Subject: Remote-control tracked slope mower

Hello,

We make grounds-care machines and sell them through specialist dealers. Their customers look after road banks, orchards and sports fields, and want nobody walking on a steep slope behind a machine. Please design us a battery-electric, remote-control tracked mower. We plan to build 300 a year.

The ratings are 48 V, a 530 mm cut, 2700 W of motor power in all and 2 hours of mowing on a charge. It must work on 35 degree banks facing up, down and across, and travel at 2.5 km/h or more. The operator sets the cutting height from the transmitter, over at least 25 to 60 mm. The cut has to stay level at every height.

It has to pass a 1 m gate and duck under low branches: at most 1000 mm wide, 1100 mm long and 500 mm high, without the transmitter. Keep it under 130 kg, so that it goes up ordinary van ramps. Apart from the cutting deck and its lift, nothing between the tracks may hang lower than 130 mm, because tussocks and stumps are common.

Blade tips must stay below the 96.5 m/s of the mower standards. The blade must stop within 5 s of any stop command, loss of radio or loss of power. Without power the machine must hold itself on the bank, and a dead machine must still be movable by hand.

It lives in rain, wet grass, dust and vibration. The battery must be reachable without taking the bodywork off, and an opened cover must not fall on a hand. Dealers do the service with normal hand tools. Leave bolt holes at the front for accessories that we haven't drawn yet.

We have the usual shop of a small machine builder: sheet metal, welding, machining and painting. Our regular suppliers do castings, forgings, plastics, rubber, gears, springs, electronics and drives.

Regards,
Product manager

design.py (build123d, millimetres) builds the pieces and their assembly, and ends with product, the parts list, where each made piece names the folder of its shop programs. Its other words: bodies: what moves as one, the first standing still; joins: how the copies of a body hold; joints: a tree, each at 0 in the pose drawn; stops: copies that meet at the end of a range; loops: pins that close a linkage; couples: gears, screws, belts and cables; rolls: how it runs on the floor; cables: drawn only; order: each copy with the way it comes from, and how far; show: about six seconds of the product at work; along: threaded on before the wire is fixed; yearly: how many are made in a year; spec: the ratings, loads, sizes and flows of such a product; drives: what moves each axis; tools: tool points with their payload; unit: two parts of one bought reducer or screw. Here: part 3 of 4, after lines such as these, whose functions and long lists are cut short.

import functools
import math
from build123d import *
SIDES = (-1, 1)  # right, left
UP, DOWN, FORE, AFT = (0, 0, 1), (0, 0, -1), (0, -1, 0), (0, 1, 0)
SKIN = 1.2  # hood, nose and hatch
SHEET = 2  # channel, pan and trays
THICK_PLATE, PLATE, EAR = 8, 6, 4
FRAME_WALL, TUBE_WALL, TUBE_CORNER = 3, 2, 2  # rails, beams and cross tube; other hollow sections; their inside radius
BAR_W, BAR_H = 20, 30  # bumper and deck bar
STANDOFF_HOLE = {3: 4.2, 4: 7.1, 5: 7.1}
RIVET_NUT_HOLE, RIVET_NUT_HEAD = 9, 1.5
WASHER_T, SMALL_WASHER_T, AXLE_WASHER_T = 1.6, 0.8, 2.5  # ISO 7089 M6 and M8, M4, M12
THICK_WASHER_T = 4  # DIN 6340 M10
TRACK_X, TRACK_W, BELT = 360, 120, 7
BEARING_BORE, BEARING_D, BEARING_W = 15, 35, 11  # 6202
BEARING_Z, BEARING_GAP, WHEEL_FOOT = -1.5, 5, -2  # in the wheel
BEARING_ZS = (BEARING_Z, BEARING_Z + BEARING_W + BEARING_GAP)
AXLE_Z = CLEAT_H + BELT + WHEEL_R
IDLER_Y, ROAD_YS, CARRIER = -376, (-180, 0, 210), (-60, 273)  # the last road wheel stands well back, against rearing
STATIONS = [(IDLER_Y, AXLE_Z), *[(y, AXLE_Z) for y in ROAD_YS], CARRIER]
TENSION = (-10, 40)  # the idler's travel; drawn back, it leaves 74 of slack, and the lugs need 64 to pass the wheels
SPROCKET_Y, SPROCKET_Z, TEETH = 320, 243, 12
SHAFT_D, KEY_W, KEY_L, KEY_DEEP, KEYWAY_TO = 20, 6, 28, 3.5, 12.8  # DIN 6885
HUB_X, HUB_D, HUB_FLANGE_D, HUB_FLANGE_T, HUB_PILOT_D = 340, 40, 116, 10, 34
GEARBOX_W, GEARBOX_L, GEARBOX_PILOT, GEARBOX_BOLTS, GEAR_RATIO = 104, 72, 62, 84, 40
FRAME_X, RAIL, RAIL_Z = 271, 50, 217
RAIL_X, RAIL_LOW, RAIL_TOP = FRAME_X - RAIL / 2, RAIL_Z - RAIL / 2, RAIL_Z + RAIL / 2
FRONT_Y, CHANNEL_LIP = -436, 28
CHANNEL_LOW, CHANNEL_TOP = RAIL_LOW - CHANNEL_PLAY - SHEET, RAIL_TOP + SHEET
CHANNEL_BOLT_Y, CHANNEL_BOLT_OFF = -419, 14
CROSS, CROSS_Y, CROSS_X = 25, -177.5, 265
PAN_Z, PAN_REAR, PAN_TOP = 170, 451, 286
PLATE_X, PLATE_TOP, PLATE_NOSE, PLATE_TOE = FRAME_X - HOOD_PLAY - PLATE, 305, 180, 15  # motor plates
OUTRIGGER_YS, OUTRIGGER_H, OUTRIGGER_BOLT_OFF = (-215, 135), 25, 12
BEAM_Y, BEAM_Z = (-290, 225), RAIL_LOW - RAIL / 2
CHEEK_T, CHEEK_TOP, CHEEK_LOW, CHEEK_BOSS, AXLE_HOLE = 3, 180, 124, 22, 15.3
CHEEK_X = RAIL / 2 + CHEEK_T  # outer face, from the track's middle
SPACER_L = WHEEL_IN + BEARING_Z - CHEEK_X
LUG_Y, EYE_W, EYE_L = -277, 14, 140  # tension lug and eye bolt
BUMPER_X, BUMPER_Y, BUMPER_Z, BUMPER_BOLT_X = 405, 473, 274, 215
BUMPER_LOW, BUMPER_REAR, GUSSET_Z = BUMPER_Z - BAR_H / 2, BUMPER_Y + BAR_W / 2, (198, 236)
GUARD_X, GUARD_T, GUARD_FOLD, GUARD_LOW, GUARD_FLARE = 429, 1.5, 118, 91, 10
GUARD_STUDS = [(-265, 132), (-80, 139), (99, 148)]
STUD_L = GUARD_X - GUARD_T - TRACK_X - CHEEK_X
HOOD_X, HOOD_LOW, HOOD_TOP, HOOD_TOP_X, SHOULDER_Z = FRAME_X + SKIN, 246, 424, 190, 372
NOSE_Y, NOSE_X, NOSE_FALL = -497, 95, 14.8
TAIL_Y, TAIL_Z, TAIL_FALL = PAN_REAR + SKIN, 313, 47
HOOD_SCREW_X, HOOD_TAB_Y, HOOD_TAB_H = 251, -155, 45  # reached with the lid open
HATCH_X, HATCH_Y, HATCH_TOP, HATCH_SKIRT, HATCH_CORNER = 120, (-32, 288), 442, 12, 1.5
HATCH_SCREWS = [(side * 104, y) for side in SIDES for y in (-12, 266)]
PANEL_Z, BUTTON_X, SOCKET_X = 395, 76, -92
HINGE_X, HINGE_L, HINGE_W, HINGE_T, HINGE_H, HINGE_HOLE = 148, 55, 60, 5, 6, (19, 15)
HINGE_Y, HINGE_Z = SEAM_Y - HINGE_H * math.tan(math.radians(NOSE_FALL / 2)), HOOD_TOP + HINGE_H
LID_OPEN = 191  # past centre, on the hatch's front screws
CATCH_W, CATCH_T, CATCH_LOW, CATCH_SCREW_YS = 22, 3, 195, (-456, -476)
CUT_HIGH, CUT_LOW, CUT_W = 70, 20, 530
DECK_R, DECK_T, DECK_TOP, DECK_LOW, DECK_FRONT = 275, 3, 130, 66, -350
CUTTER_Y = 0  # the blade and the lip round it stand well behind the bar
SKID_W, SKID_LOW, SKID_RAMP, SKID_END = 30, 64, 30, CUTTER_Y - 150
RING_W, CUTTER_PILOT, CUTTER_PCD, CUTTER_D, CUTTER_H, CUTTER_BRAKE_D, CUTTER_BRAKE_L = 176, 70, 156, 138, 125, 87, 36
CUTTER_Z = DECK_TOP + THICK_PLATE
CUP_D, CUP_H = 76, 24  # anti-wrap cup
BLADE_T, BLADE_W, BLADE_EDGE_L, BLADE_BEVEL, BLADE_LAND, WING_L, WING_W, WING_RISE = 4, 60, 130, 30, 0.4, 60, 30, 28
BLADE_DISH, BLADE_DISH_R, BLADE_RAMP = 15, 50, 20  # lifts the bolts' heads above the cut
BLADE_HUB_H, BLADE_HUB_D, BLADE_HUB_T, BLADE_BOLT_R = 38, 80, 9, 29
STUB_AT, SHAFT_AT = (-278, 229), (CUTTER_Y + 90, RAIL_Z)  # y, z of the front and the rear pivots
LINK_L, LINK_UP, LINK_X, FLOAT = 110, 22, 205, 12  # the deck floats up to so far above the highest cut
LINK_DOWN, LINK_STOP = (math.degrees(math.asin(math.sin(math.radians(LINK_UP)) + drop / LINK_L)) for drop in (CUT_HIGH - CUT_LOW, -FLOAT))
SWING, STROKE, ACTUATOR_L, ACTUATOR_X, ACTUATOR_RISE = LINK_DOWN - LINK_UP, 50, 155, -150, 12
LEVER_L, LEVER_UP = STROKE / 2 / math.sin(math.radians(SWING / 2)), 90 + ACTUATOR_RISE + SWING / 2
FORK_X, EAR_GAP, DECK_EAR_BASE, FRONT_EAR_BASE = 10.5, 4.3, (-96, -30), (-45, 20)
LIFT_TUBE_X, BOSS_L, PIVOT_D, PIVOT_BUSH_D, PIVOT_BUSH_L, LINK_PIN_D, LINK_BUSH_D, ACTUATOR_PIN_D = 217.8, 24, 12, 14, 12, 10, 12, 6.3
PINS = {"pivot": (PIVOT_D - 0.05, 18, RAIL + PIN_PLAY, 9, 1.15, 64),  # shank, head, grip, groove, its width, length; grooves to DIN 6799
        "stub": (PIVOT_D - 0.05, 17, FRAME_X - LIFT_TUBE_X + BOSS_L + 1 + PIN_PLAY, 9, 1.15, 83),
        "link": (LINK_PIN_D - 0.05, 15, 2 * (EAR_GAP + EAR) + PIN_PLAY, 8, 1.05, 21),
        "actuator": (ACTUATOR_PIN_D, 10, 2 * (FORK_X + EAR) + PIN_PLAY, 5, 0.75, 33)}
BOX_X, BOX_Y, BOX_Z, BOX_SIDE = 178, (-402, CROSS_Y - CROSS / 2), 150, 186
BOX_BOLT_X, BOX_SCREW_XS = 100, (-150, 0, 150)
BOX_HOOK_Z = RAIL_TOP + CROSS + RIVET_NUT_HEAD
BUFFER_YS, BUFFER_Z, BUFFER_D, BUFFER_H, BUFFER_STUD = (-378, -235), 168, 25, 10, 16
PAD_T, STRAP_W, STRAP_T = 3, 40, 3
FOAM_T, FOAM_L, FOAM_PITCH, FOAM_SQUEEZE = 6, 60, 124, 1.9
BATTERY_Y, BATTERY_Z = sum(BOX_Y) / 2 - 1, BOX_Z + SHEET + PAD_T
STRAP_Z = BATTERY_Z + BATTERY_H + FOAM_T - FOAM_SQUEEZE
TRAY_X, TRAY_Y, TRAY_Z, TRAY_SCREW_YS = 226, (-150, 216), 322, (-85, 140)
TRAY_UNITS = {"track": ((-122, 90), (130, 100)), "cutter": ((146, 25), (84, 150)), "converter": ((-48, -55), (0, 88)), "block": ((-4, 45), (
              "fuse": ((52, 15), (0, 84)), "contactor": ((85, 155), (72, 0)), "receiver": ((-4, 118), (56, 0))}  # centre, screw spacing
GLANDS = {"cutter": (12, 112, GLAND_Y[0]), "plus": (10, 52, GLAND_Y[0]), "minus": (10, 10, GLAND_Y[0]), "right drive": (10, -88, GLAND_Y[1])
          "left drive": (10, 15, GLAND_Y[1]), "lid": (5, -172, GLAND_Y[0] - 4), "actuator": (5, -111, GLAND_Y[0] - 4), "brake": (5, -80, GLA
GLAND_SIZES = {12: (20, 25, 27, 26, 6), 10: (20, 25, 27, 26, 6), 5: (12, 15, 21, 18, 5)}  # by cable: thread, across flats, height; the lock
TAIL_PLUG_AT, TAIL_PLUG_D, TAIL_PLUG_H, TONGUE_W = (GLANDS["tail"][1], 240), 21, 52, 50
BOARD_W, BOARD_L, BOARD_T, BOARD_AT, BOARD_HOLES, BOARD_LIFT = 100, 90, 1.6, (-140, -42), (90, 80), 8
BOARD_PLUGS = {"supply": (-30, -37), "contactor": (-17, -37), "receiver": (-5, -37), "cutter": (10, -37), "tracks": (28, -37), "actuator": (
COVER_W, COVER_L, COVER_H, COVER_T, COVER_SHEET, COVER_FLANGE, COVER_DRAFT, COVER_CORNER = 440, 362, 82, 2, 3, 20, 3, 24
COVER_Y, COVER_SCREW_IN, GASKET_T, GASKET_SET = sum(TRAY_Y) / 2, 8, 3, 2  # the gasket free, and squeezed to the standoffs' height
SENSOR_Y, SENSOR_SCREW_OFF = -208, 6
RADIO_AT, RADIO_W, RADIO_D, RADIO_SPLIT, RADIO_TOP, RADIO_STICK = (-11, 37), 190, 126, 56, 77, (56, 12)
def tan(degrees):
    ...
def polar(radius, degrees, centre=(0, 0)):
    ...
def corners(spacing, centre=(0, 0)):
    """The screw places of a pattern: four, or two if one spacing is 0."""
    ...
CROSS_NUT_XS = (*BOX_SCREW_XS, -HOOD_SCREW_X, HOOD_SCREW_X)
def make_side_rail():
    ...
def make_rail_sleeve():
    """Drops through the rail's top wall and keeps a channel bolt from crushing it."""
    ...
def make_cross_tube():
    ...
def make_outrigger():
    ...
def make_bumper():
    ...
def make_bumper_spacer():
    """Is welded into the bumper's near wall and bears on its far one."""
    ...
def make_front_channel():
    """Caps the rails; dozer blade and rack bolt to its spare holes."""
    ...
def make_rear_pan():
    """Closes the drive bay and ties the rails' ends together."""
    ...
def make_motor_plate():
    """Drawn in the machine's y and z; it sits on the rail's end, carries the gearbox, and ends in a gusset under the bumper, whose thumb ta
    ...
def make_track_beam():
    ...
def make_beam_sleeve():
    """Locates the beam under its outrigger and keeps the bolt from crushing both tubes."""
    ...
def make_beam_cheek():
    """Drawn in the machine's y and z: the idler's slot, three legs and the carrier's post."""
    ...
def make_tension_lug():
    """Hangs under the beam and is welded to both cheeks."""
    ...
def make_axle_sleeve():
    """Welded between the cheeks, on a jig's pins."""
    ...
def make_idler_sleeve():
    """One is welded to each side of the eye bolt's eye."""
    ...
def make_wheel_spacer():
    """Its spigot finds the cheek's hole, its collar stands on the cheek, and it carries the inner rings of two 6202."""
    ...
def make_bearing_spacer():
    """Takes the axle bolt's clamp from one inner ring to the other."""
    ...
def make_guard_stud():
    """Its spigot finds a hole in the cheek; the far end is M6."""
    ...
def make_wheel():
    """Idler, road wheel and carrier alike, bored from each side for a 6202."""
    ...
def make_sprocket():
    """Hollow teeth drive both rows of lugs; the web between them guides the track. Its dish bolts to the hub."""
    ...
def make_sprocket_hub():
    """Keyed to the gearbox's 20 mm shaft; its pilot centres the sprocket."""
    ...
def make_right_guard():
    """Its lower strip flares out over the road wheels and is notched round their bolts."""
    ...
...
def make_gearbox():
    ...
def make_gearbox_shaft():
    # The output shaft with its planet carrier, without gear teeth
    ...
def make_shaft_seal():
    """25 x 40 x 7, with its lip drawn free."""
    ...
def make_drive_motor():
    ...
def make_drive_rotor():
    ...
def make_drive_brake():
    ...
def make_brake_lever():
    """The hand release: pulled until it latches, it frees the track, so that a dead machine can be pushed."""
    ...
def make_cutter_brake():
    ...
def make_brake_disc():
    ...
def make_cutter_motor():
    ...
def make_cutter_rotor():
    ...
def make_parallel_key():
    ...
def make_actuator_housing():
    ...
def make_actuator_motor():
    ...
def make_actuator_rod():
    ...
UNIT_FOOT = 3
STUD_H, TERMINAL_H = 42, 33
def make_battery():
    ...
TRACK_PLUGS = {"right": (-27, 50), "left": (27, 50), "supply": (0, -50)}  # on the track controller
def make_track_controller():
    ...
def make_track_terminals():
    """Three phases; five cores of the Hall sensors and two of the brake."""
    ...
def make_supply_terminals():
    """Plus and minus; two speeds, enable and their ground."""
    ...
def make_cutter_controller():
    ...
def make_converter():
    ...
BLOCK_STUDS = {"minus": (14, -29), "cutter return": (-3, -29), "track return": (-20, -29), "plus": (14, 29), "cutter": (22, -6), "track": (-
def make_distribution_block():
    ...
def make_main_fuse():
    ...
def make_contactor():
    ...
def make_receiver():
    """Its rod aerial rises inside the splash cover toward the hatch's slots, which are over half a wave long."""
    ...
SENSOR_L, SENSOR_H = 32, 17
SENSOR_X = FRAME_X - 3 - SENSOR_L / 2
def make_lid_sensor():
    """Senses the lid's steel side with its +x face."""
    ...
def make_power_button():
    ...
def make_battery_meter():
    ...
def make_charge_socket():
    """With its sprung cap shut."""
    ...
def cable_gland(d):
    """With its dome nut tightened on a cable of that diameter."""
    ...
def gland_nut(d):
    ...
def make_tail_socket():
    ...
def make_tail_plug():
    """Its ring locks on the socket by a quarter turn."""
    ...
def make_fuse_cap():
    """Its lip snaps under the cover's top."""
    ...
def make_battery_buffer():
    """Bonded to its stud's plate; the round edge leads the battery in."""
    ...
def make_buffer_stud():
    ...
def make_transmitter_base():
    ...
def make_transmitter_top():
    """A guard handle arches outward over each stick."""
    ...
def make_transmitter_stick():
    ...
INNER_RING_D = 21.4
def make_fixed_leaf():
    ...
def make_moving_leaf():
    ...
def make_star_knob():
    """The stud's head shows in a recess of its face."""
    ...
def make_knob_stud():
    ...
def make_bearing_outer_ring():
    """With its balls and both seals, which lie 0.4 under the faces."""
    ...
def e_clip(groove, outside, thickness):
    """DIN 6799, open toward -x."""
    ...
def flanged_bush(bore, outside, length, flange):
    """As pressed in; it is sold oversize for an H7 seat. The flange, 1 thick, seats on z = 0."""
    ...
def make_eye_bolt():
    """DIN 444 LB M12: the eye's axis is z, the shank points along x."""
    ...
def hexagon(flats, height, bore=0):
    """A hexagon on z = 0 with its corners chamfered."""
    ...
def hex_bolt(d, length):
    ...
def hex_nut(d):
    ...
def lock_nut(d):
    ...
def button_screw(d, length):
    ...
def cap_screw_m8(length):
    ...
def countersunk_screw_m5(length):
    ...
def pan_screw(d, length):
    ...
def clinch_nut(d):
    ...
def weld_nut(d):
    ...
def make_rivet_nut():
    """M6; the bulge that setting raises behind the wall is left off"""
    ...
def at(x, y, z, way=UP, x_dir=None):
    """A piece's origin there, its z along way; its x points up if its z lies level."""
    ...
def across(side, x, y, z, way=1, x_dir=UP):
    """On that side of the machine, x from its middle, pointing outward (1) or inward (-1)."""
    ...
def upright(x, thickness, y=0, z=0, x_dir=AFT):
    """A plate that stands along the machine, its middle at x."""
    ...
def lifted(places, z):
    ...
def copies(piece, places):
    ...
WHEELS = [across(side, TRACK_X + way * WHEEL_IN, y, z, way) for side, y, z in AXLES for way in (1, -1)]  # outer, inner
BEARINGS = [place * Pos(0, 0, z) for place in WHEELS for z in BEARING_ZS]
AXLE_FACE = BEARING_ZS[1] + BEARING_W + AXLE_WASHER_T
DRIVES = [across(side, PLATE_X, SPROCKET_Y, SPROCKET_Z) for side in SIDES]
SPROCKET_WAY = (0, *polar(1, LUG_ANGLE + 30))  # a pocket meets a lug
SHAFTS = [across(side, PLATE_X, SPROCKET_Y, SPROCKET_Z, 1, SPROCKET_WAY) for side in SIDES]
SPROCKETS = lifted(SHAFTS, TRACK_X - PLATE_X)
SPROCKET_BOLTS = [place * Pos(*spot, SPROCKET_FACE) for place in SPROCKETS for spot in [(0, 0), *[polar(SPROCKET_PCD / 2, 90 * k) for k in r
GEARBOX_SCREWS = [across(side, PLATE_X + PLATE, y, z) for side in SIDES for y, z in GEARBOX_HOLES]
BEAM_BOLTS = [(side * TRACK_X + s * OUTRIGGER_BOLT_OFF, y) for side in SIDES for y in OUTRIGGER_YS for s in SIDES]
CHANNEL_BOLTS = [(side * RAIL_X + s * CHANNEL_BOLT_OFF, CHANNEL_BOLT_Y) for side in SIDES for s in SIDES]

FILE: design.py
GUARD_NUTS = [across(side, GUARD_X, y, z) for side in SIDES for y, z in GUARD_STUDS]
CUTTER = Pos(0, CUTTER_Y, CUTTER_Z)
CUTTER_BRAKE = CUTTER * at(0, 0, CUTTER_H, DOWN)
BLADE = Pos(0, CUTTER_Y, CUT_HIGH)
BLADE_SEAT = BLADE * Pos(0, 0, BLADE_DISH)
BLADE_BOLTS = [BLADE_SEAT * at(s * BLADE_BOLT_R, 0, 0, DOWN) for s in SIDES]
LINK_PINS = [(side, *pin) for pin in (FRONT_PIN, REAR_PIN) for side in SIDES]
EARS = [upright(side * (LINK_X + 0.5 + way * (EAR_GAP + EAR / 2)), EAR, y, z) for side, y, z in LINK_PINS for way in (1, -1)]  # four in front, four behind
LINK_WAY, LEVER_WAY, ROD_WAY = ((0, *polar(1, angle)) for angle in (-LINK_UP, LEVER_UP, ACTUATOR_RISE))
FORKS = [ACTUATOR_X + side * (FORK_X + EAR / 2) for side in SIDES]
BOSSES = [across(side, LIFT_TUBE_X - BOSS_L, *STUB_AT) for side in SIDES]
PIVOT_BUSHES = [*[across(side, LIFT_TUBE_X, *SHAFT_AT) for side in SIDES], *[across(side, x, *STUB_AT, way) for side in SIDES for x, way in ((LIFT_TUBE_X, 1), (LIFT_TUBE_X - BOSS_L, -1))]]
PIN_HEADS = {"pivot": [across(side, FRAME_X, *SHAFT_AT) for side in SIDES],
             "stub": [across(side, FRAME_X, *STUB_AT) for side in SIDES],
             "link": [across(side, LINK_X + 0.5 + EAR_GAP + EAR, y, z) for side, y, z in LINK_PINS],
             "actuator": [across(1, ACTUATOR_X + FORK_X + EAR, *place) for place in (ROD_AT, ANCHOR_AT)]}
PIN_CLIPS = {kind: lifted(places, -PINS[kind][2] - PINS[kind][4] + 0.025) for kind, places in PIN_HEADS.items()}
ACTUATOR = at(ACTUATOR_X, *ANCHOR_AT, ROD_WAY, (0, *polar(1, 90 + ACTUATOR_RISE)))
BUFFERS = [across(side, BOX_X - SHEET, y, BUFFER_Z, -1) for side in SIDES for y in BUFFER_YS]
HINGES = [Pos(side * HINGE_X, HINGE_Y, HINGE_Z) for side in SIDES]
LID_HINGES = [place * Rot(NOSE_FALL, 0, 0) for place in HINGES]
HINGE_SCREWS = [place * Pos(s * HINGE_HOLE[1], way * HINGE_HOLE[0], 0) for way, places in ((1, HINGES), (-1, LID_HINGES)) for place in places for s in SIDES]
DOUBLERS = lifted([*HINGES, *[place * Rot(0, 0, 180) for place in LID_HINGES]], -HINGE_H - SKIN - SHEET)
KNOB = at(0, FRONT_Y - CATCH_T, RAIL_Z, FORE)
RIVET_NUTS = [*[Pos(s * RAIL_X, y, RAIL_TOP) for s in SIDES for y in TRAY_SCREW_YS], *[Pos(x, CROSS_Y, RAIL_TOP + CROSS) for x in CROSS_NUT_XS]]
UNITS = {name: Pos(*centre, TRAY_Z) for name, (centre, _) in TRAY_UNITS.items()}
BOARD_Z = TRAY_Z - SHEET + BOARD_LIFT
BOARD = Pos(*BOARD_AT, BOARD_Z) * Rot(0, 0, 180)
COVER = Pos(0, COVER_Y, TRAY_Z + GASKET_SET)
COVER_POSTS = [COVER * Pos(x, y, 0) for x, y in COVER_SCREWS]
GLAND_PLACES = {size: [at(x, y, TRAY_Z - SHEET, DOWN) for d, x, y in GLANDS.values() if d == size] for size in GLAND_SIZES}
TAIL_PLUG = Pos(*TAIL_PLUG_AT, TRAY_Z)
BUTTON, SOCKET = (TAIL_PANEL.location * Pos(-x, 0, 0) for x in (BUTTON_X, SOCKET_X))
RADIO = Pos(*RADIO_AT, HATCH_TOP)

if __name__ == "__main__":
    washer_m6, washer_m8 = ring(6.4, 12, WASHER_T), ring(8.4, 16, WASHER_T)
    assembly = Compound(children=[
        *copies(make_side_rail(), [Pos(side * RAIL_X, 0, RAIL_Z) for side in SIDES]),  # Side rail
        Pos(0, CROSS_Y, RAIL_TOP + CROSS / 2) * make_cross_tube(),  # Cross tube-1
        make_rear_pan(),  # Rear pan-1
        *copies(make_motor_plate(), [upright(side * (PLATE_X + PLATE / 2), PLATE) for side in SIDES]),  # Motor plate
        *copies(make_actuator_ear(), [upright(x, EAR, *ANCHOR_AT) for x in FORKS]),  # Actuator ear
        *copies(make_outrigger(), [at(side * FRAME_X, y, RAIL_LOW + OUTRIGGER_H / 2, UP, (side, 0, 0)) for side in SIDES for y in OUTRIGGER_YS]),  # Outrigger
        *copies(weld_nut(8), [at(s * BUMPER_BOLT_X, PAN_REAR - SHEET, BUMPER_Z, FORE, (1, 0, 0)) for s in SIDES]),  # Weld nut
        *copies(make_rivet_nut(), RIVET_NUTS),  # Rivet nut
        make_front_channel(),  # Front channel-1
        *copies(weld_nut(6), [at(0, FRONT_Y + SHEET, RAIL_Z, AFT), at(0, CHANNEL_BOLT_Y, RAIL_TOP, DOWN)]),  # Channel weld nut
        *copies(make_rail_sleeve(), [Pos(x, y, RAIL_LOW + FRAME_WALL) for x, y in CHANNEL_BOLTS]),  # Rail sleeve
        *copies(hex_bolt(6, 80), [Pos(x, y, CHANNEL_TOP) for x, y in CHANNEL_BOLTS]),  # Channel bolt
        *copies(lock_nut(6), [at(x, y, CHANNEL_LOW, DOWN) for x, y in CHANNEL_BOLTS]),  # Channel nut
        Pos(0, BUMPER_Y, BUMPER_Z) * make_bumper(),  # Bumper-1
        *copies(make_bumper_spacer(), [at(s * BUMPER_BOLT_X, TAIL_Y, BUMPER_Z, AFT) for s in SIDES]),  # Bumper spacer
        *copies(button_screw(8, 45), [at(s * BUMPER_BOLT_X, BUMPER_REAR, BUMPER_Z, AFT) for s in SIDES]),  # Bumper screw

        *copies(make_track_beam(), [Pos(side * TRACK_X, 0, BEAM_Z) for side in SIDES]),  # Track beam

        *copies(make_beam_cheek(), [upright(side * (TRACK_X + way * (CHEEK_X - CHEEK_T / 2)), CHEEK_T) for side in SIDES for way in (1, -1)]),  # Beam cheek
        *copies(make_tension_lug(), [at(side * TRACK_X, LUG_Y, AXLE_Z, FORE, (1, 0, 0)) for side in SIDES]),  # Tension lug
        *copies(make_guard_stud(), lifted(GUARD_NUTS, -GUARD_T - STUD_L)),  # Guard stud
        *copies(make_beam_sleeve(), [Pos(x, y, BEAM_Z - RAIL / 2 + FRAME_WALL) for x, y in BEAM_BOLTS]),  # Beam sleeve
        *copies(hex_bolt(8, 90), [Pos(x, y, RAIL_LOW + OUTRIGGER_H + WASHER_T) for x, y in BEAM_BOLTS]),  # Beam bolt
        *copies(washer_m8, [Pos(x, y, RAIL_LOW + OUTRIGGER_H) for x, y in BEAM_BOLTS]),  # Beam washer
        *copies(lock_nut(8), [at(x, y, BEAM_Z - RAIL / 2, DOWN, AFT) for x, y in BEAM_BOLTS]),  # Beam nut
        *copies(make_wheel(), WHEELS),  # Wheel
        *copies(make_bearing_outer_ring(), BEARINGS),  # Bearing outer ring
        *copies(ring(BEARING_BORE, INNER_RING_D, BEARING_W), BEARINGS),  # Bearing inner ring
        *copies(make_bearing_spacer(), lifted(WHEELS, BEARING_Z + BEARING_W)),  # Bearing spacer
        *copies(make_wheel_spacer(), lifted(WHEELS, BEARING_Z - SPACER_L)),  # Wheel spacer
        *copies(ring(13, 24, AXLE_WASHER_T), lifted(WHEELS, AXLE_FACE - AXLE_WASHER_T)),  # Axle washer
        *copies(hex_bolt(12, 140), lifted(WHEELS[::2], AXLE_FACE)),  # Axle bolt
        *copies(lock_nut(12), lifted(WHEELS[1::2], AXLE_FACE)),  # Axle nut
        *copies(make_axle_sleeve(), [across(side, TRACK_X - RAIL / 2, y, z) for side in SIDES for y, z in STATIONS[1:]]),  # Axle sleeve
        *copies(make_idler_sleeve(), [across(side, TRACK_X + way * EYE_W / 2, IDLER_Y, AXLE_Z, way) for side in SIDES for way in (1, -1)]),  # Idler sleeve
        *copies(make_eye_bolt(), [across(side, TRACK_X, IDLER_Y, AXLE_Z, 1, AFT) for side in SIDES]),  # Eye bolt
        *copies(hex_nut(12), [at(side * TRACK_X, y, AXLE_Z, way) for side in SIDES for y, way in ((LUG_Y - THICK_PLATE, FORE), (LUG_Y, AFT))]),  # Tension nut
        *copies(make_track(), [Pos(side * TRACK_X, 0, 0) for side in SIDES]),  # Track
        Pos(-GUARD_X, 0, 0) * make_right_guard(),  # Right guard-1
        Pos(GUARD_X, 0, 0) * make_left_guard(),  # Left guard-1
        *copies(washer_m6, GUARD_NUTS),  # Guard washer
        *copies(lock_nut(6), lifted(GUARD_NUTS, WASHER_T)),  # Guard nut

        *copies(make_gearbox(), DRIVES),  # Gearbox
        *copies(make_gearbox_shaft(), SHAFTS),  # Gearbox shaft
        *copies(ring(25, 47, 12), [place * Pos(0, 0, z) for place in DRIVES for z in OUTPUT_BEARING_ZS]),  # Output bearing
        *copies(make_shaft_seal(), lifted(DRIVES, NOSE_L - 7)),  # Output seal
        *copies(make_drive_motor(), DRIVES),  # Drive motor
        *copies(wound_stator(50, 84, 54), lifted(DRIVES, DRIVE_PLUG_Z - 27)),  # Drive stator
        *copies(make_drive_rotor(), DRIVES),  # Drive rotor
        *copies(ring(12, 32, 10), [place * Pos(0, 0, z) for place in DRIVES for z in ROTOR_BEARING_ZS]),  # Rotor bearing
        *copies(make_drive_brake(), lifted(DRIVES, DRIVE_END)),  # Drive brake
        *copies(make_brake_disc(), lifted(DRIVES, DRIVE_END)),  # Brake disc
        *copies(make_brake_lever(), lifted(DRIVES, DRIVE_END)),  # Brake lever
        *copies(hex_bolt(8, 20), GEARBOX_SCREWS),  # Gearbox bolt
        *copies(make_parallel_key(), [place * at(SHAFT_D / 2 - KEY_DEEP, 0, z, (1, 0, 0)) for place, z in (*[(p, DRIVE_KEY_Z) for p in SHAFTS], (CUTTER, CUTTER_KEY_Z))]),  # Key
        *copies(make_sprocket_hub(), lifted(SHAFTS, HUB_X - PLATE_X)),  # Sprocket hub
        *copies(make_sprocket(), SPROCKETS),  # Sprocket
        *copies(ring(10.5, 28, THICK_WASHER_T), [*SPROCKET_BOLTS, BLADE_SEAT * at(0, 0, 0, DOWN)]),  # Thick washer
        *copies(hex_bolt(10, 20), lifted(SPROCKET_BOLTS, THICK_WASHER_T)),  # Sprocket bolt

        Pos(0, CUTTER_Y, DECK_UNDER) * make_deck_top(),  # Deck top-1
        Pos(0, CUTTER_Y, DECK_LOW) * make_deck_skirt(),  # Deck skirt-1
        Pos(0, CUTTER_Y, DECK_LOW) * make_deck_lip(),  # Deck lip-1
        Pos(0, DECK_FRONT + BAR_W / 2, DECK_BAR_Z) * make_deck_bar(),  # Deck bar-1
        *copies(make_deck_skid(), [Pos(side * (DECK_BAR_X - SKID_W / 2), 0, 0) for side in SIDES]),  # Deck skid
        Pos(0, CUTTER_Y, DECK_TOP) * make_motor_ring(),  # Motor ring-1
        *copies(make_deck_rib(), [at(0, CUTTER_Y + s * (RING_W + EAR) / 2 + EAR / 2, DECK_TOP, FORE, (1, 0, 0)) for s in SIDES]),  # Deck rib
        Pos(0, CUTTER_Y, DECK_UNDER - CUP_H) * make_wrap_cup(),  # Wrap cup-1
        *copies(make_front_ear(), EARS[:4]),  # Front ear
        *copies(make_deck_ear(), EARS[4:]),  # Deck ear
        CUTTER * make_cutter_motor(),  # Cutter motor-1
        CUTTER * Pos(0, 0, 25) * wound_stator(68, 116, 70),  # Cutter stator-1
        CUTTER * make_cutter_rotor(),  # Cutter rotor-1
        *copies(ring(25, 47, 12), [CUTTER, CUTTER * Pos(0, 0, CUTTER_H - 18)]),  # Cutter bearing
        CUTTER_BRAKE * make_cutter_brake(),  # Cutter brake-1
        CUTTER_BRAKE * make_brake_disc(),  # Cutter brake disc-1
        *copies(cap_screw_m8(20), [CUTTER * Pos(x, y, CUTTER_FLANGE) for x, y in CUTTER_BOLTS]),  # Cutter screw
        BLADE_SEAT * Pos(0, 0, BLADE_T) * make_blade_hub(),  # Blade hub-1
        BLADE * make_blade(),  # Blade-1
        *copies(hex_bolt(8, 12), BLADE_BOLTS),  # Blade screw
        BLADE_SEAT * at(0, 0, -THICK_WASHER_T, DOWN) * hex_bolt(10, 25),  # Blade bolt-1

        across(1, -LIFT_TUBE_X, *SHAFT_AT) * make_lift_tube(),  # Lift tube-1
        *copies(make_link_boss(), BOSSES),  # Link boss
        *copies(make_lift_link(), [upright(side * LINK_X, PLATE, *pivot, LINK_WAY) for pivot in (STUB_AT, SHAFT_AT) for side in SIDES]),  # Lift link
        *copies(make_lift_lever(), [upright(x, EAR, *SHAFT_AT, LEVER_WAY) for x in FORKS]),  # Lift lever
        *copies(flanged_bush(PIVOT_D, PIVOT_BUSH_D, PIVOT_BUSH_L, 20), PIVOT_BUSHES),  # Pivot bush
        *copies(flanged_bush(LINK_PIN_D, LINK_BUSH_D, 7, 18), [across(side, LINK_X + PLATE / 2, y, z) for side, y, z in LINK_PINS]),  # Link bush
        *copies(make_pivot_pin(), PIN_HEADS["pivot"]),  # Pivot pin
        *copies(make_stub_pin(), PIN_HEADS["stub"]),  # Stub pin
        *copies(make_link_pin(), PIN_HEADS["link"]),  # Link pin
        *copies(make_actuator_pin(), PIN_HEADS["actuator"]),  # Actuator pin
        *copies(e_clip(9, 18.5, 1.1), PIN_CLIPS["pivot"]),  # Pivot clip
        *copies(e_clip(9, 18.5, 1.1), PIN_CLIPS["stub"]),  # Stub clip
        *copies(e_clip(8, 16, 1), PIN_CLIPS["link"]),  # Link clip
        *copies(e_clip(5, 11, 0.7), PIN_CLIPS["actuator"]),  # Actuator clip
        ACTUATOR * make_actuator_housing(),  # Actuator housing-1
        ACTUATOR * make_actuator_motor(),  # Actuator motor-1
        ACTUATOR * make_actuator_rod(),  # Actuator rod-1

        make_battery_tray(),  # Battery tray-1
        *copies(hex_bolt(8, 20), [Pos(s * BOX_BOLT_X, CHANNEL_BOLT_Y, CHANNEL_LOW + SHEET) for s in SIDES]),  # Tray bolt
        *copies(hex_nut(8), [at(s * BOX_BOLT_X, CHANNEL_BOLT_Y, CHANNEL_LOW - SHEET, DOWN) for s in SIDES]),  # Tray nut
        *copies(make_battery_buffer(), BUFFERS),  # Battery buffer
        *copies(make_buffer_stud(), BUFFERS),  # Buffer stud
        *copies(washer_m8, lifted(BUFFERS, -SHEET - WASHER_T)),  # Buffer washer
        *copies(lock_nut(8), [place * at(0, 0, -SHEET - WASHER_T, DOWN) for place in BUFFERS]),  # Buffer nut
        Pos(0, BATTERY_Y, BOX_Z + SHEET) * make_battery_pad(),  # Battery pad-1
        Pos(0, BATTERY_Y, BATTERY_Z) * make_battery(),  # Battery-1
        make_battery_strap(),  # Battery strap-1
        *copies(make_strap_foam(), [Pos(0, BATTERY_Y + s * FOAM_PITCH / 2, STRAP_Z - FOAM_T) for s in SIDES]),  # Strap foam
        Pos(0, CHANNEL_BOLT_Y, CHANNEL_TOP + STRAP_T) * button_screw(6, 12),  # Strap screw-1
        *copies(button_screw(6, 20), [place * Pos(0, 0, RIVET_NUT_HEAD + SHEET + STRAP_T * (place.position.X == 0)) for place in RIVET_NUTS[:-2]]),  # Tray screw
        make_electronics_tray(),  # Electronics tray-1
        *copies(clinch_nut(4), [at(x, y, TRAY_Z - SHEET, DOWN) for x, y in TRAY_NUTS]),  # Tray clinch nut
        *copies(pan_screw(4, 8), [Pos(x, y, TRAY_Z + UNIT_FOOT) for x, y in TRAY_NUTS]),  # Unit screw
        *copies(ring(3, STANDOFF_HOLE[3], BOARD_LIFT), [Pos(x, y, TRAY_Z - SHEET) for x, y in BOARD_POSTS]),  # Board standoff
        BOARD * make_control_board(),  # Control board-1
        *copies(pan_screw(3, 6), [Pos(x, y, BOARD_Z + BOARD_T) for x, y in BOARD_POSTS]),  # Board screw
        UNITS["track"] * make_track_controller(),  # Track controller-1
        *copies(make_track_terminals(), [UNITS["track"] * Pos(*TRACK_PLUGS[hand], UNIT_FOOT) for hand in ("right", "left")]),  # Track terminals
        UNITS["track"] * Pos(*TRACK_PLUGS["supply"], UNIT_FOOT) * Rot(0, 0, 180) * make_supply_terminals(),  # Supply terminals-1
        UNITS["cutter"] * make_cutter_controller(),  # Cutter controller-1
        UNITS["converter"] * make_converter(),  # Converter-1
        UNITS["block"] * make_distribution_block(),  # Distribution block-1
        UNITS["fuse"] * make_main_fuse(),  # Main fuse-1
        UNITS["contactor"] * make_contactor(),  # Contactor-1
        UNITS["receiver"] * make_receiver(),  # Receiver-1
        *copies(ring(4, STANDOFF_HOLE[4], SHEET + GASKET_SET), lifted(COVER_POSTS, -SHEET - GASKET_SET)),  # Cover standoff
        COVER * Pos(0, 0, -GASKET_SET) * make_cover_gasket(),  # Cover gasket-1
        COVER * make_splash_cover(),  # Splash cover-1
        *copies(ring(4.3, 9, SMALL_WASHER_T), lifted(COVER_POSTS, COVER_T)),  # Cover washer
        *copies(pan_screw(4, 8), lifted(COVER_POSTS, COVER_T + SMALL_WASHER_T)),  # Cover screw
        COVER * Pos(*FUSE_CAP_HOLE, COVER_H) * make_fuse_cap(),  # Fuse cap-1
        *copies(cable_gland(12), GLAND_PLACES[12]),  # Cable gland
        *copies(cable_gland(10), GLAND_PLACES[10]),  # Power gland
        *copies(gland_nut(10), lifted(GLAND_PLACES[12] + GLAND_PLACES[10], -SHEET - GLAND_SIZES[10][4])),  # Gland nut
        *copies(cable_gland(5), GLAND_PLACES[5]),  # Lead gland
        *copies(gland_nut(5), lifted(GLAND_PLACES[5], -SHEET - GLAND_SIZES[5][4])),  # Lead gland nut
        TAIL_PLUG * make_tail_socket(),  # Tail socket-1
        TAIL_PLUG * Pos(0, 0, -SHEET - 4) * hexagon(26, 4, TAIL_PLUG_D),  # Tail socket nut-1
        TAIL_PLUG * make_tail_plug(),  # Tail plug-1
        at(-SENSOR_X, SENSOR_Y, RAIL_TOP, UP, (-1, 0, 0)) * make_lid_sensor(),  # Lid sensor-1
        *copies(pan_screw(3, 20), [Pos(s * SENSOR_SCREW_OFF - RAIL_X, SENSOR_Y, RAIL_TOP + SENSOR_H) for s in SIDES]),  # Sensor screw

        make_hood_shell(),  # Hood shell-1
        make_tail_panel(),  # Tail panel-1
        *copies(make_hood_tab(), [Pos(s * HOOD_SCREW_X, 0, BOX_HOOK_Z) for s in SIDES]),  # Hood tab
        *copies(button_screw(6, 20), lifted(RIVET_NUTS[-2:], RIVET_NUT_HEAD + STRAP_T)),  # Hood screw
        BUTTON * make_power_button(),  # Power button-1
        BUTTON * Pos(0, 0, -SKIN - 3) * hexagon(22, 3, 19),  # Button nut-1
        TAIL_PANEL.location * make_battery_meter(),  # Battery meter-1
        SOCKET * make_charge_socket(),  # Charge socket-1
        SOCKET * Pos(0, 0, -SKIN - 4) * hexagon(30, 4, 24),  # Socket nut-1
        *copies(ring(5, STANDOFF_HOLE[5], HATCH_TOP - HOOD_TOP), [Pos(x, y, HOOD_TOP - SKIN) for x, y in HATCH_SCREWS]),  # Hatch standoff
        make_hatch(),  # Hatch-1
        *copies(button_screw(5, 10), [Pos(x, y, HATCH_TOP) for x, y in HATCH_SCREWS]),  # Hatch screw
        make_nose_top(),  # Nose top-1
        make_nose_face(),  # Nose face-1
        Pos(0, 0, HOOD_LOW) * make_nose_floor(),  # Nose floor-1
        make_lid_catch(),  # Lid catch-1
        *copies(clinch_nut(5), [Pos(0, y, HOOD_LOW + SKIN) for y in CATCH_SCREW_YS]),  # Catch clinch nut
        *copies(button_screw(5, 10), [at(0, y, HOOD_LOW - CATCH_T, DOWN) for y in CATCH_SCREW_YS]),  # Catch screw
        *copies(make_fixed_leaf(), HINGES),  # Fixed leaf
        *copies(make_moving_leaf(), LID_HINGES),  # Moving leaf
        *copies(make_hinge_doubler(), DOUBLERS),  # Hinge doubler
        *copies(countersunk_screw_m5(12), lifted(HINGE_SCREWS, HINGE_T - HINGE_H)),  # Hinge screw
        *copies(clinch_nut(5), [place * at(0, 0, -HINGE_H - SKIN - SHEET, DOWN) for place in HINGE_SCREWS]),  # Hinge clinch nut
        KNOB * make_star_knob(),  # Star knob-1
        KNOB * make_knob_stud(),  # Knob stud-1
        RADIO * make_transmitter_base(),  # Transmitter base-1
        RADIO * make_transmitter_top(),  # Transmitter top-1
        *copies(make_transmitter_stick(), [RADIO * Pos(s * RADIO_STICK[0], RADIO_STICK[1], RADIO_TOP) for s in SIDES]),  # Transmitter stick
    ])


def named(piece, *numbers):
    """Copies of a piece by number; a range stands for its numbers."""
    return [f"{piece}-{k}" for n in numbers for k in (n if isinstance(n, range) else [n])]


def upto(piece, count):
    return named(piece, range(1, count + 1))


def ones(*pieces):
    return [f"{piece}-1" for piece in pieces]


def made(material, finish, *pieces):
    return {piece: {"folder": piece.lower().replace(" ", "_"), "material": material, "finish": finish} for piece in pieces}


def bought(name, material, finish, grams, **more):
    return {"bought": name, "material": material, "finish": finish, "grams": grams, **more}


def thread(male, d, pitch, start, end):
    return {"male": male, "d": d, "pitch": pitch, "from": list(start), "to": list(end)}


def put(names, way=UP, travel=60, **more):
    return {"put": names, "from": list(way), "travel": travel, **more}


def steered(names, *path):
    return {"put": names, "path": [list(move) for move in path]}


def group(name, *steps):
    return {"group": name, "steps": list(steps)}


def hinge(name, on, moves, point, axis=(1, 0, 0), **more):
    return {"name": name, "type": "hinge", "on": on, "moves": moves, "at": list(point), "axis": list(axis), **more}


def cable(d, finish, *route):
    """A cable through the corners of route, each rounded to three diameters. A body's name holds for the corners after it."""
    body, marks = "frame", []
    for item in route:
        if isinstance(item, str):
            body = item
        else:
            marks.append((body, Vector(item)))
    ways = [(b - a).normalized() for (_, a), (_, b) in zip(marks, marks[1:])]
    through = [(*marks[0], ways[0])]
    for (body, point), before, after in zip(marks[1:], ways, ways[1:]):
        back = 3.1 * d * tan(before.get_angle(after) / 2)
        through += [(body, point - before * back, before), (body, point + after * back, after)]
    through.append((*marks[-1], ways[-1]))
    return {"d": d, "finish": finish, "through": [[body, [round(v, 1) for v in point], [round(v, 3) for v in way]] for body, point, way in through]}


def drop(end, height):
    """The corners of a lead that drops to a terminal from that height."""
    return (*end[:2], height), end


def arch(start, end, height, *via):
    """The corners of a lead that rises from one terminal, runs at that height and drops to another."""
    return start, *[(*p[:2], height) for p in (start, *via, end)], end


def terminal(unit, x, y, z):
    return tuple((UNITS[unit] * Pos(x, y, z)).position)


def inside(x, y, z):
    return x, y, TRAY_Z + z


def gland(name, z):
    """A point on a gland's axis."""
    return (*GLANDS[name][1:], z)


def plug(name):
    return tuple((BOARD * Pos(*BOARD_PLUGS[name], BOARD_T)).position)


def stud(name):
    return terminal("block", *BLOCK_STUDS[name], STUD_H)


def track_plug(name, x=0):
    return terminal("track", TRACK_PLUGS[name][0] + x, TRACK_PLUGS[name][1], TERMINAL_H)


def tail_lead(fitting, x, depth, offset, height):
    """A lead's way from the back of a fitting on the tail panel to its place in the tail plug."""
    back = [tuple((fitting * Pos(x, 0, -d)).position) for d in (depth, depth + 16)]
    end = tuple((TAIL_PLUG * Pos(*offset, TAIL_PLUG_H)).position)
    return *back, (end[0] + 6 * offset[0], end[1] + 45, height), *drop(end, height)


GREY, WHITE, YELLOW = "#2b303a paint", "#f2f3f1 paint", "#c9b36a zinc steel"
STEEL = "mild steel S235"
GEAR_MOTOR = "brushless gear motor 48 V 350 W, planetary gearbox 40:1, 75 rpm, Hall sensors, spring-applied brake with latching hand release"
CUTTER_MOTOR = "brushless motor 48 V 2000 W at 3200 rpm, 4000 rpm running free, Hall sensors, sealed, flange mounted, with spring-applied brake 4 N m, coil 12 V 20 W"
LINEAR_ACTUATOR = "electric linear actuator 12 V, 1000 N, 8 mm/s, stroke 50"
TRACK_CONTROLLER = "two-channel brushless motor controller 48 V, 2 x 25 A peak, with enable input and brake outputs"
TRANSMITTER = "radio transmitter 2.4 GHz, 10 channels, with guard handles and its own battery"
BUTTON_UNIT, SOCKET_UNIT = "panel push button 19 mm, latching, red, 5 A", "charging socket 48 V 10 A, three poles, with sprung cap"
WHEEL_BEARING = "ball bearing 6202 2RS, sealed, 15 x 35 x 11"
HINGE_UNIT = "torque hinge 55 x 60 x 5, cast stainless steel, 4.5 N m, for M5"  # 20% weak, the pair still gives 7.2 N m against the lid's 5.8
KNOB_UNIT, BUFFER_UNIT = "star knob 28, low, M6x16 stud with locking patch", "rubber buffer 25 x 10, one stud M8x16"
GLAND_UNIT, LEAD_GLAND_UNIT = "nylon cable gland M20 x 1.5 with locknut, for 7 to 13 mm, IP68", "nylon cable gland M12 x 1.5 with locknut, for 3.5 to 7 mm, IP68"
TAIL_PLUG_UNIT = "circular connector 21 mm, 7 poles, 15 A, IP68, keyed panel socket and cable plug"

pieces = {
    **made(STEEL, GREY, "Side rail", "Cross tube", "Rear pan", "Motor plate", "Actuator ear", "Outrigger", "Front channel", "Bumper", "Bumper spacer", "Track beam", "Beam cheek", "Tension lug",
           "Axle sleeve", "Guard stud", "Deck top", "Deck skirt", "Deck lip", "Deck bar", "Deck skid", "Deck rib", "Motor ring", "Wrap cup", "Deck ear", "Front ear", "Lift link", "Lift lever",
           "Battery tray", "Battery strap", "Lid catch"),
    **made("structural steel S355", GREY, "Lift tube", "Link boss"),
    **made(STEEL, "zinc steel", "Rail sleeve", "Beam sleeve"),
    **made(STEEL, YELLOW, "Idler sleeve"),
    **made("free-cutting steel 11SMnPb30", "zinc steel", "Wheel spacer", "Bearing spacer", "Pivot pin", "Link pin", "Actuator pin"),
    **made("free-cutting steel 11SMnPb30", YELLOW, "Stub pin"),
    **made("steel C45", "zinc steel", "Sprocket hub", "Blade hub"),
    **made("steel DC01", WHITE, "Hood shell", "Tail panel", "Hood tab", "Hinge doubler", "Nose top", "Nose face", "Nose floor", "Hatch", "Right guard", "Left guard"),
    **made("PA6-GF30", "#1d1f24 plastic", "Wheel", "Sprocket"),
    **made("aluminium 5052-H32", "aluminium", "Electronics tray"),
    **made("ABS V0", "black plastic", "Splash cover"),
    **made("alloy steel 42CrMo4", "black paint", "Blade"),
    **made("rubber EPDM", "black rubber", "Battery pad"),
    **made("foam", "black rubber", "Strap foam", "Cover gasket"),
    **made("FR4", "green plastic", "Control board"),
    "Track": bought("rubber track belt 120 x 52.8 x 39, steel cord, twin drive lugs", "rubber", "black rubber", 3600),
    "Gearbox": bought(GEAR_MOTOR, "aluminium", "aluminium", 1300, threads=[thread(False, 8, 1.25, (x, y, 0), (x, y, -20)) for x, y in corners((GEARBOX_BOLTS, GEARBOX_BOLTS))]),
    "Gearbox shaft": bought(GEAR_MOTOR, "steel", "bright steel", 1300, threads=[thread(False, 10, 1.5, (0, 0, SHAFT_END), (0, 0, SHAFT_END - 24))]),
    "Output bearing": bought(GEAR_MOTOR, "steel", "bright steel", 80),
    "Output seal": bought(GEAR_MOTOR, "rubber NBR", "black rubber", 10),
    "Drive motor": bought(GEAR_MOTOR, "aluminium", "black paint", 600),
    "Drive stator": bought(GEAR_MOTOR, "steel and copper", "copper", 1050),
    "Drive rotor": bought(GEAR_MOTOR, "steel", "bright steel", 620),
    "Rotor bearing": bought(GEAR_MOTOR, "steel", "bright steel", 37),
    "Drive brake": bought(GEAR_MOTOR, "steel", "zinc steel", 560),
    "Brake disc": bought(GEAR_MOTOR, "steel with linings", "blackened steel", 53),
    "Brake lever": bought(GEAR_MOTOR, "steel", "zinc steel", 80),
    "Cutter motor": bought(CUTTER_MOTOR, "aluminium", "black paint", 1400),
    "Cutter stator": bought(CUTTER_MOTOR, "steel and copper", "copper", 2300),
    "Cutter rotor": bought(CUTTER_MOTOR, "steel", "bright steel", 1400, threads=[thread(False, 10, 1.25, (0, 0, CUTTER_TIP), (0, 0, CUTTER_TIP + 25))]),
    "Cutter bearing": bought(CUTTER_MOTOR, "steel", "bright steel", 80),
    "Cutter brake": bought(CUTTER_MOTOR, "steel", "zinc steel", 850),
    "Cutter brake disc": bought(CUTTER_MOTOR, "steel with linings", "blackened steel", 53),
    "Actuator housing": bought(LINEAR_ACTUATOR, "aluminium and zinc", "aluminium", 400),
    "Actuator motor": bought(LINEAR_ACTUATOR, "steel", "black paint", 273),
    "Actuator rod": bought(LINEAR_ACTUATOR, "stainless steel", "chrome", 217),
    "Battery": bought("lithium iron phosphate battery 48 V 40 Ah with 150 A protection board and thermistor", "ABS case", "#202226 plastic", 15500),
    "Track controller": bought(TRACK_CONTROLLER, "aluminium", "black paint", 480),
    "Track terminals": bought(TRACK_CONTROLLER, "PA6", "green plastic", 25),
    "Supply terminals": bought(TRACK_CONTROLLER, "PA6", "green plastic", 20),
    "Cutter controller": bought("brushless motor controller 48 V, 50 A, 80 A peak, with enable input, speed loop set to 3200 rpm", "aluminium", "aluminium", 750),
    "Converter": bought("DC-DC converter 48 V to 12 V 10 A, potted", "aluminium", "aluminium", 280),
    "Distribution block": bought("distribution block 58 V 200 A with minus bar and fuses of 100, 60, 10, 5 and 1 A", "PA6", "black plastic", 220),
    "Main fuse": bought("bolt-down fuse 58 V 150 A in holder", "PA6", "#b02a20 plastic", 90),
    "Contactor": bought("DC contactor 200 A, coil 12 V 6 W, opening within 20 ms, with precharge resistor", "PA6", "black plastic", 330),

    "Receiver": bought("radio receiver 2.4 GHz, serial output, fail-safe, 5 V, with rod aerial", "ABS", "black plastic", 20),
    "Lid sensor": bought("inductive proximity sensor 17 x 17 x 32, 12 V, NPN, range 5", "PBT", "#d9a514 plastic", 30),
    "Power button": bought(BUTTON_UNIT, "aluminium", "#c8283c paint", 20, threads=[thread(True, 19, 1, (0, 0, 0), (0, 0, -16))]),
    "Button nut": bought(BUTTON_UNIT, "brass", "nickel", 4, threads=[thread(False, 19, 1, (0, 0, 0), (0, 0, 3))]),
    "Battery meter": bought("battery meter 48 V with LCD, snap-in 56 x 26", "ABS", "#2c303c plastic", 25),
    "Charge socket": bought(SOCKET_UNIT, "PA6", "black plastic", 35, threads=[thread(True, 24, 1.5, (0, 0, 0), (0, 0, -16))]),
    "Socket nut": bought(SOCKET_UNIT, "PA6", "black plastic", 3, threads=[thread(False, 24, 1.5, (0, 0, 0), (0, 0, 4))]),
    **{piece: bought(unit, "PA6", "black plastic", grams, threads=[thread(True, size, 1.5, (0, 0, 0), (0, 0, -8))])
       for piece, unit, size, grams in (("Cable gland", GLAND_UNIT, 20, 12.8), ("Power gland", GLAND_UNIT, 20, 12.8), ("Lead gland", LEAD_GLAND_UNIT, 12, 3.9))},
    "Gland nut": bought(GLAND_UNIT, "PA6", "black plastic", 2, threads=[thread(False, 20, 1.5, (0, 0, 0), (0, 0, 6))]),
    "Lead gland nut": bought(LEAD_GLAND_UNIT, "PA6", "black plastic", 1, threads=[thread(False, 12, 1.5, (0, 0, 0), (0, 0, 5))]),
    "Tail socket": bought(TAIL_PLUG_UNIT, "PA6", "black plastic", 16, threads=[thread(True, TAIL_PLUG_D, 1, (0, 0, 0), (0, 0, -10))]),
    "Tail socket nut": bought(TAIL_PLUG_UNIT, "PA6", "black plastic", 1.5, threads=[thread(False, TAIL_PLUG_D, 1, (0, 0, 0), (0, 0, 4))]),
    "Tail plug": bought(TAIL_PLUG_UNIT, "PA6", "black plastic", 28),
    "Fuse cap": bought("blind grommet for a 102 hole, panel 2", "rubber EPDM", "black rubber", 40),
    "Battery buffer": bought(BUFFER_UNIT, "rubber NR", "black rubber", 4.5),
    "Buffer stud": bought(BUFFER_UNIT, "zinc steel", "zinc steel", 13, threads=[thread(True, 8, 1.25, (0, 0, 0), (0, 0, -BUFFER_STUD))]),
    "Transmitter base": bought(TRANSMITTER, "ABS", "#1a1d28 plastic", 400),
    "Transmitter top": bought(TRANSMITTER, "ABS", "#ff8528 plastic", 220),
    "Transmitter stick": bought(TRANSMITTER, "aluminium", "chrome", 10),
    "Fixed leaf": bought(HINGE_UNIT, "stainless steel 304", "stainless steel", 82),
    "Moving leaf": bought(HINGE_UNIT, "stainless steel 304", "stainless steel", 63),
    "Star knob": bought(KNOB_UNIT, "pa6, glass-filled", "black plastic", 5),
    "Knob stud": bought(KNOB_UNIT, "zinc steel", "zinc steel", 6.6, threads=[thread(True, 6, 1, (0, 0, 0), (0, 0, -16))]),
    "Bearing outer ring": bought(WHEEL_BEARING, "steel", "bright steel", 33),
    "Bearing inner ring": bought(WHEEL_BEARING, "steel", "bright steel", 12),
    "Key": bought("parallel key DIN6885 A 6 x 6 x 28, steel C45", "steel C45", "bright steel", 7.6),
    "Pivot bush": bought("flanged plain bush 12 x 14 x 12, flange 20, plastic", "filled pa6 with solid lubricant", "dark grey plastic", 0.9),
    "Link bush": bought("flanged plain bush 10 x 12 x 7, flange 18, plastic", "filled pa6 with solid lubricant", "dark grey plastic", 0.6),
    "Eye bolt": bought("swing eye bolt DIN444 LB M12x140, threaded to the eye, bare; plated with its sleeves after welding", STEEL, YELLOW, 150, threads=[thread(True, 12, 1.75, (30, 0, 0), (EYE_L, 0, 0))]),
    "Weld nut": bought("hexagon weld nut DIN929 M8", STEEL, GREY, 5.5, threads=[thread(False, 8, 1.25, (0, 0, 0), (0, 0, 6.5))]),
    "Channel weld nut": bought("hexagon weld nut DIN929 M6", STEEL, GREY, 2.9, threads=[thread(False, 6, 1, (0, 0, 0), (0, 0, 5))]),
    "Rivet nut": bought("blind rivet nut M6, flat head, sheet 0.5-3, steel", "zinc steel", "zinc steel", 4.3, threads=[thread(False, 6, 1, (0, 0, -7.5), (0, 0, -14))]),
    "Axle washer": bought("hardened washer ISO7089 M12, 24 x 2.5, 300 HV, zinc-plated", "hardened steel", YELLOW, 6.3),
    "Thick washer": bought("hardened thick washer DIN6340 M10, 28 x 4, zinc-plated", "hardened steel", "zinc steel", 16.6),
    "Blade bolt": bought("hexagon bolt ISO8676 M10x1.25x25, class 10.9, with locking patch", "steel", YELLOW, 26, threads=[thread(True, 10, 1.25, (0, 0, 0), (0, 0, -25))]),
    # Axle bolts take 55 N m. The sprocket's bolts take 15, which its plastic bears under the thick washers, and drive it in shear.
    **{piece: {"bought": name, "finish": YELLOW} for piece, name in {
        "Axle bolt": "ISO4017 M12x140", "Axle nut": "ISO7040 M12", "Sprocket bolt": "ISO4017 M10x20 with locking patch", "Tension nut": "ISO4032 M12",
        "Tray bolt": "ISO4017 M8x20 with locking patch", "Tray nut": "ISO4032 M8"}.items()},
    **{piece: {"bought": name} for piece, name in {
        "Channel bolt": "ISO4017 M6x80", "Channel nut": "ISO7040 M6", "Beam bolt": "ISO4017 M8x90", "Beam washer": "ISO7089 M8", "Beam nut": "ISO7040 M8", "Guard washer": "ISO7089 M6",
        "Guard nut": "ISO7040 M6", "Pivot clip": "DIN6799 9", "Stub clip": "DIN6799 9", "Link clip": "DIN6799 8", "Actuator clip": "DIN6799 5", "Buffer washer": "ISO7089 M8", "Buffer nut": "ISO7040 M8",
        "Cover washer": "ISO7089 M4", "Cover standoff": "STANDOFF M4x4", "Tray clinch nut": "CLINCH M4", "Board standoff": "STANDOFF M3x8", "Hatch standoff": "STANDOFF M5x18", "Catch clinch nut": "CLINCH M5", "Hinge clinch nut": "CLINCH M5"}.items()},
    # The machine shakes: each screw that has no lock nut has a patch.
    **{piece: {"bought": f"{name} with locking patch"} for piece, name in {
        "Bumper screw": "ISO7380 M8x45", "Gearbox bolt": "ISO4017 M8x20", "Cutter screw": "ISO4762 M8x20", "Blade screw": "ISO4017 M8x12", "Tray screw": "ISO7380 M6x20", "Strap screw": "ISO7380 M6x12",
        "Unit screw": "ISO7045 M4x8", "Board screw": "ISO7045 M3x6", "Sensor screw": "ISO7045 M3x20", "Hood screw": "ISO7380 M6x20", "Hatch screw": "ISO7380 M5x10", "Catch screw": "ISO7380 M5x10",
        "Cover screw": "ISO7045 M4x8"}.items()},
    "Hinge screw": {"bought": "ISO10642 M5x12 with locking patch", "finish": "stainless steel"},
}

# ---- Bodies and joints ----

HANDS = {"right": 1, "left": 2}  # the copy number of what each side has once
SIGN = {"right": -1, "left": 1}
WHEEL_HANDS = {n: "right" if n <= 10 else "left" for n in range(1, 21)}
IDLER_WHEELS = {"right": (1, 2), "left": (11, 12)}
NUTS_BACK = {"tension nut": (FORE, 23 * 360), "lock nut": (AFT, 6 * 360)}  # backed off so far, they free the idler's whole travel
share = lambda k, count: range((k - 1) * count + 1, k * count + 1)  # the numbers of side k's copies
gear_motor = lambda k: [*[f"{piece}-{k}" for piece in ("Gearbox", "Gearbox shaft", "Output seal", "Drive motor", "Drive stator", "Drive rotor", "Drive brake", "Brake disc", "Brake lever")],
                        *named("Output bearing", share(k, 2)), *named("Rotor bearing", share(k, 2))]
CUTTER_CASE, CUTTER_ROTOR = [*ones("Cutter motor", "Cutter stator", "Cutter brake"), *upto("Cutter bearing", 2)], ones("Cutter rotor", "Cutter brake disc")
DECK_WELDMENT = [*ones("Deck top", "Deck skirt", "Deck lip", "Deck bar", "Motor ring", "Wrap cup"), *upto("Deck rib", 2), *upto("Front ear", 4), *upto("Deck ear", 4)]
RADIO_PARTS = [*ones("Transmitter base", "Transmitter top"), *upto("Transmitter stick", 2)]

bodies = {
    "frame": upto("Side rail", 2),
    **{f"{hand} sprocket": [*[f"{piece}-{k}" for piece in ("Sprocket", "Sprocket hub", "Gearbox shaft", "Key")], *named("Thick washer", share(k, 5)), *named("Sprocket bolt", share(k, 5))] for hand, k in HANDS.items()},
    **{f"{hand} rotor": [f"Drive rotor-{k}", f"Brake disc-{k}"] for hand, k in HANDS.items()},
    **{f"{hand} tensioner": [f"Eye bolt-{k}", *named("Idler sleeve", share(k, 2)), f"Axle bolt-{5 * k - 4}", f"Axle nut-{5 * k - 4}",
                             *[name for piece in ("Wheel spacer", "Bearing spacer", "Axle washer") for name in named(piece, *IDLER_WHEELS[hand])],
                             *named("Bearing inner ring", *[share(n, 2) for n in IDLER_WHEELS[hand]])] for hand, k in HANDS.items()},
    **{f"{hand} {nut}": [f"Tension nut-{n}"] for hand, k in HANDS.items() for nut, n in zip(NUTS_BACK, share(k, 2))},
    **{f"wheel {n}": [f"Wheel-{n}", *named("Bearing outer ring", share(n, 2))] for n in WHEEL_HANDS},
    **{f"{hand} link": [f"Link boss-{k}", f"Lift link-{k}", f"Link bush-{k}", *named("Pivot bush", share(k + 1, 2))] for hand, k in HANDS.items()},
    "rear shaft": ["Lift tube-1", *named("Lift link", 3, 4), *upto("Pivot bush", 2), *named("Link bush", 3, 4), *upto("Lift lever", 2)],
    "slot pin": ones("Actuator pin", "Actuator clip"),
    "actuator": ones("Actuator housing", "Actuator motor"),
    "rod": ones("Actuator rod"),
    "deck": [*DECK_WELDMENT, *upto("Deck skid", 2), *upto("Link pin", 4), *upto("Link clip", 4), *CUTTER_CASE, *upto("Cutter screw", 4)],
    "cutter": [*CUTTER_ROTOR, *ones("Blade hub", "Blade", "Blade bolt"), "Key-3", "Thick washer-11", *upto("Blade screw", 2)],
    "lid": [*ones("Nose top", "Nose face", "Nose floor", "Lid catch"), *upto("Catch screw", 2), *upto("Catch clinch nut", 2), *upto("Moving leaf", 2),
            *named("Hinge doubler", 3, 4), *named("Hinge screw", share(2, 4)), *named("Hinge clinch nut", share(2, 4))],
    "knob": ones("Star knob", "Knob stud"),
    "transmitter": RADIO_PARTS,
}

KNOB_OUT = 17 * 360
joints = [
    *[hinge(f"{hand} track", "frame", f"{hand} sprocket", (SIGN[hand] * TRACK_X, SPROCKET_Y, SPROCKET_Z)) for hand in HANDS],
    *[hinge(f"{hand} rotor", "frame", f"{hand} rotor", (SIGN[hand] * (PLATE_X + DRIVE_PLUG_Z), SPROCKET_Y, SPROCKET_Z)) for hand in HANDS],
    # The idler's axle bolt is slackened for this move and clamps the cheeks afterwards
    *[{"name": f"{hand} tension", "type": "slide", "on": "frame", "moves": f"{hand} tensioner", "at": [SIGN[hand] * TRACK_X, IDLER_Y, AXLE_Z], "axis": list(AFT), "range": list(TENSION),
       "after": {f"{hand} {nut}": turns for nut, (_, turns) in NUTS_BACK.items()}, "holds_by": [f"Tension nut-{2 * k - 1}", f"Tension lug-{k}"]} for hand, k in HANDS.items()],
    *[{"name": f"{hand} {nut}", "type": "screw", "on": f"{hand} tensioner", "moves": f"{hand} {nut}", "at": [SIGN[hand] * TRACK_X, LUG_Y, AXLE_Z], "axis": list(way), "pitch": 1.75, "range": [0, turns]}
      for hand in HANDS for nut, (way, turns) in NUTS_BACK.items()],
    *[hinge(f"wheel {n}", f"{hand} tensioner" if n in IDLER_WHEELS[hand] else "frame", f"wheel {n}", (WHEELS[n - 1] * Pos(0, 0, (sum(BEARING_ZS) + BEARING_W) / 2)).position) for n, hand in WHEEL_HANDS.items()],
    hinge("actuator", "frame", "actuator", (ACTUATOR_X, *ANCHOR_AT)),
    {"name": "deck lift", "type": "slide", "on": "actuator", "moves": "rod", "at": [ACTUATOR_X, *ROD_AT], "axis": list(ROD_WAY), "range": [0, STROKE], "after": {"float": 0}},
    *[hinge(f"{hand} link", "frame", f"{hand} link", (SIGN[hand] * LINK_X, *STUB_AT)) for hand in HANDS],
    hinge("rear shaft", "frame", "rear shaft", (0, *SHAFT_AT)),
    # The ground or a knock lifts the deck while the actuator's pin runs round the levers' slots; its weight brings it back.
    hinge("float", "rear shaft", "slot pin", (ACTUATOR_X, *SHAFT_AT), (-1, 0, 0), range=[0, LINK_UP - LINK_STOP], after={"deck lift": 0}, holds_by="load"),
    hinge("deck", "rear shaft", "deck", (0, *REAR_PIN)),
    hinge("cutter", "deck", "cutter", (0, CUTTER_Y, CUTTER_Z), DOWN),
    {"name": "knob", "type": "screw", "on": "frame", "moves": "knob", "at": list(KNOB.position), "axis": list(FORE), "pitch": 1, "range": [0, KNOB_OUT], "comes_out": True},
    {"name": "transmitter", "type": "slide", "on": "frame", "moves": "transmitter", "at": list(RADIO.position), "axis": list(UP), "range": [0, 450], "loose": True},
    hinge("lid", "frame", "lid", (0, HINGE_Y, HINGE_Z), (-1, 0, 0), range=[0, LID_OPEN], after={"knob": KNOB_OUT}, holds_by=ones("Moving leaf", "Fixed leaf")),
]

TRAY_CLINCHED = [*upto("Tray clinch nut", len(TRAY_NUTS)), *upto("Board standoff", 4), *upto("Cover standoff", len(COVER_SCREWS))]

# Welds are MIG fillets; the hood's and the lid's seams are TIG, ground flush, their doublers are spot welded, and weld nuts are projection welded.
joins = [
    *[[a, b, "weld"] for k in HANDS.values() for a, b in (
        (f"Side rail-{k}", "Rear pan-1"), (f"Motor plate-{k}", f"Side rail-{k}"), (f"Motor plate-{k}", "Rear pan-1"), ("Cross tube-1", f"Side rail-{k}"), (f"Hood tab-{k}", "Hood shell-1"),
        (f"Actuator ear-{k}", "Cross tube-1"), (f"Weld nut-{k}", "Rear pan-1"), (f"Channel weld nut-{k}", "Front channel-1"), (f"Bumper spacer-{k}", "Bumper-1"),
        (f"Lift lever-{k}", "Lift tube-1"), (f"Lift link-{k + 2}", "Lift tube-1"), (f"Lift link-{k}", f"Link boss-{k}"), (f"Deck skid-{k}", "Deck skirt-1"), (f"Deck rib-{k}", "Motor ring-1"),
        (f"Hinge doubler-{k}", "Hood shell-1"), (f"Hinge doubler-{k + 2}", "Nose top-1"), *[(f"Tension lug-{k}", name) for name in (f"Track beam-{k}", *named("Beam cheek", share(k, 2)))],
        *[(name, f"Side rail-{k}") for name in named("Outrigger", share(k, 2))], *[(name, f"Track beam-{k}") for name in named("Beam cheek", share(k, 2))],
        *[(name, f"Beam cheek-{2 * k - 1}") for name in named("Guard stud", share(k, 3))], *[(name, f"Eye bolt-{k}") for name in named("Idler sleeve", share(k, 2))],
        *[(name, cheek) for name in named("Axle sleeve", share(k, 4)) for cheek in named("Beam cheek", share(k, 2))])],
    *[[name, "Deck top-1", "weld"] for name in DECK_WELDMENT[1:]],
    *[[*ones(a, b), "weld"] for a, b in (("Deck bar", "Deck skirt"), ("Deck lip", "Deck skirt"), ("Tail panel", "Hood shell"), ("Nose face", "Nose top"), ("Nose floor", "Nose face"))],
    *[[name, f"Wheel-{n}", "press"] for n in WHEEL_HANDS for name in named("Bearing outer ring", share(n, 2))],
    *[[name, hub, "press"] for k, hub in enumerate(["Lift tube-1", *upto("Link boss", 2)], 1) for name in named("Pivot bush", share(k, 2))],
    *[[f"Link bush-{n}", f"Lift link-{n}", "press"] for n in range(1, 5)],
    *[[f"{kind.title()} clip-{n}", f"{kind.title()} pin-{n}", "snap"] for kind, places in PIN_HEADS.items() for n in range(1, len(places) + 1)],
    # Rivet nuts are upset behind the wall, and clinch parts are keyed by the sheet's flowing into their grooves
    *[[f"Rivet nut-{n}", tube, "crimp"] for n, tube in enumerate(named("Side rail", 1, 1, 2, 2) + ones("Cross tube") * len(CROSS_NUT_XS), 1)],
    *[[name, f"{sheet}-1", "press"] for sheet, names in {
        "Electronics tray": TRAY_CLINCHED, "Nose floor": upto("Catch clinch nut", 2), "Hood shell": upto("Hatch standoff", 4)}.items() for name in names],
    *[[name, f"Hinge doubler-{k}", "press"] for k in range(1, 5) for name in named("Hinge clinch nut", share(k, 2))],
    ["Cover gasket-1", "Electronics tray-1", "glue"],
    ["Fuse cap-1", "Splash cover-1", "snap"],
    ["Battery pad-1", "Battery tray-1", "glue"],
    *[[name, "Battery strap-1", "glue"] for name in upto("Strap foam", 2)],
    ["Battery meter-1", "Tail panel-1", "snap"],
]

# ---- Order of assembly ----

LEFT, RIGHT = (1, 0, 0), (-1, 0, 0)
TAIL_OUT, TAIL_IN, NOSE_UP, NOSE_DOWN = TAIL_PANEL.z_dir, -TAIL_PANEL.z_dir, NOSE_TOP.z_dir, -NOSE_TOP.z_dir


def drive_steps(hand):
    k, out = HANDS[hand], (SIGN[hand], 0, 0)
    return [steered(gear_motor(k), (-SIGN[hand] * (SHAFT_END + 4), 0, 0), (0, 0, 200)), put(named("Gearbox bolt", share(k, 4)), out, 130), put([f"Key-{k}"], SPROCKET_WAY, 150),
            put([f"Sprocket hub-{k}"], out), put([f"Sprocket-{k}"], out), put(named("Thick washer", share(k, 5)), out), put(named("Sprocket bolt", share(k, 5)), out)]
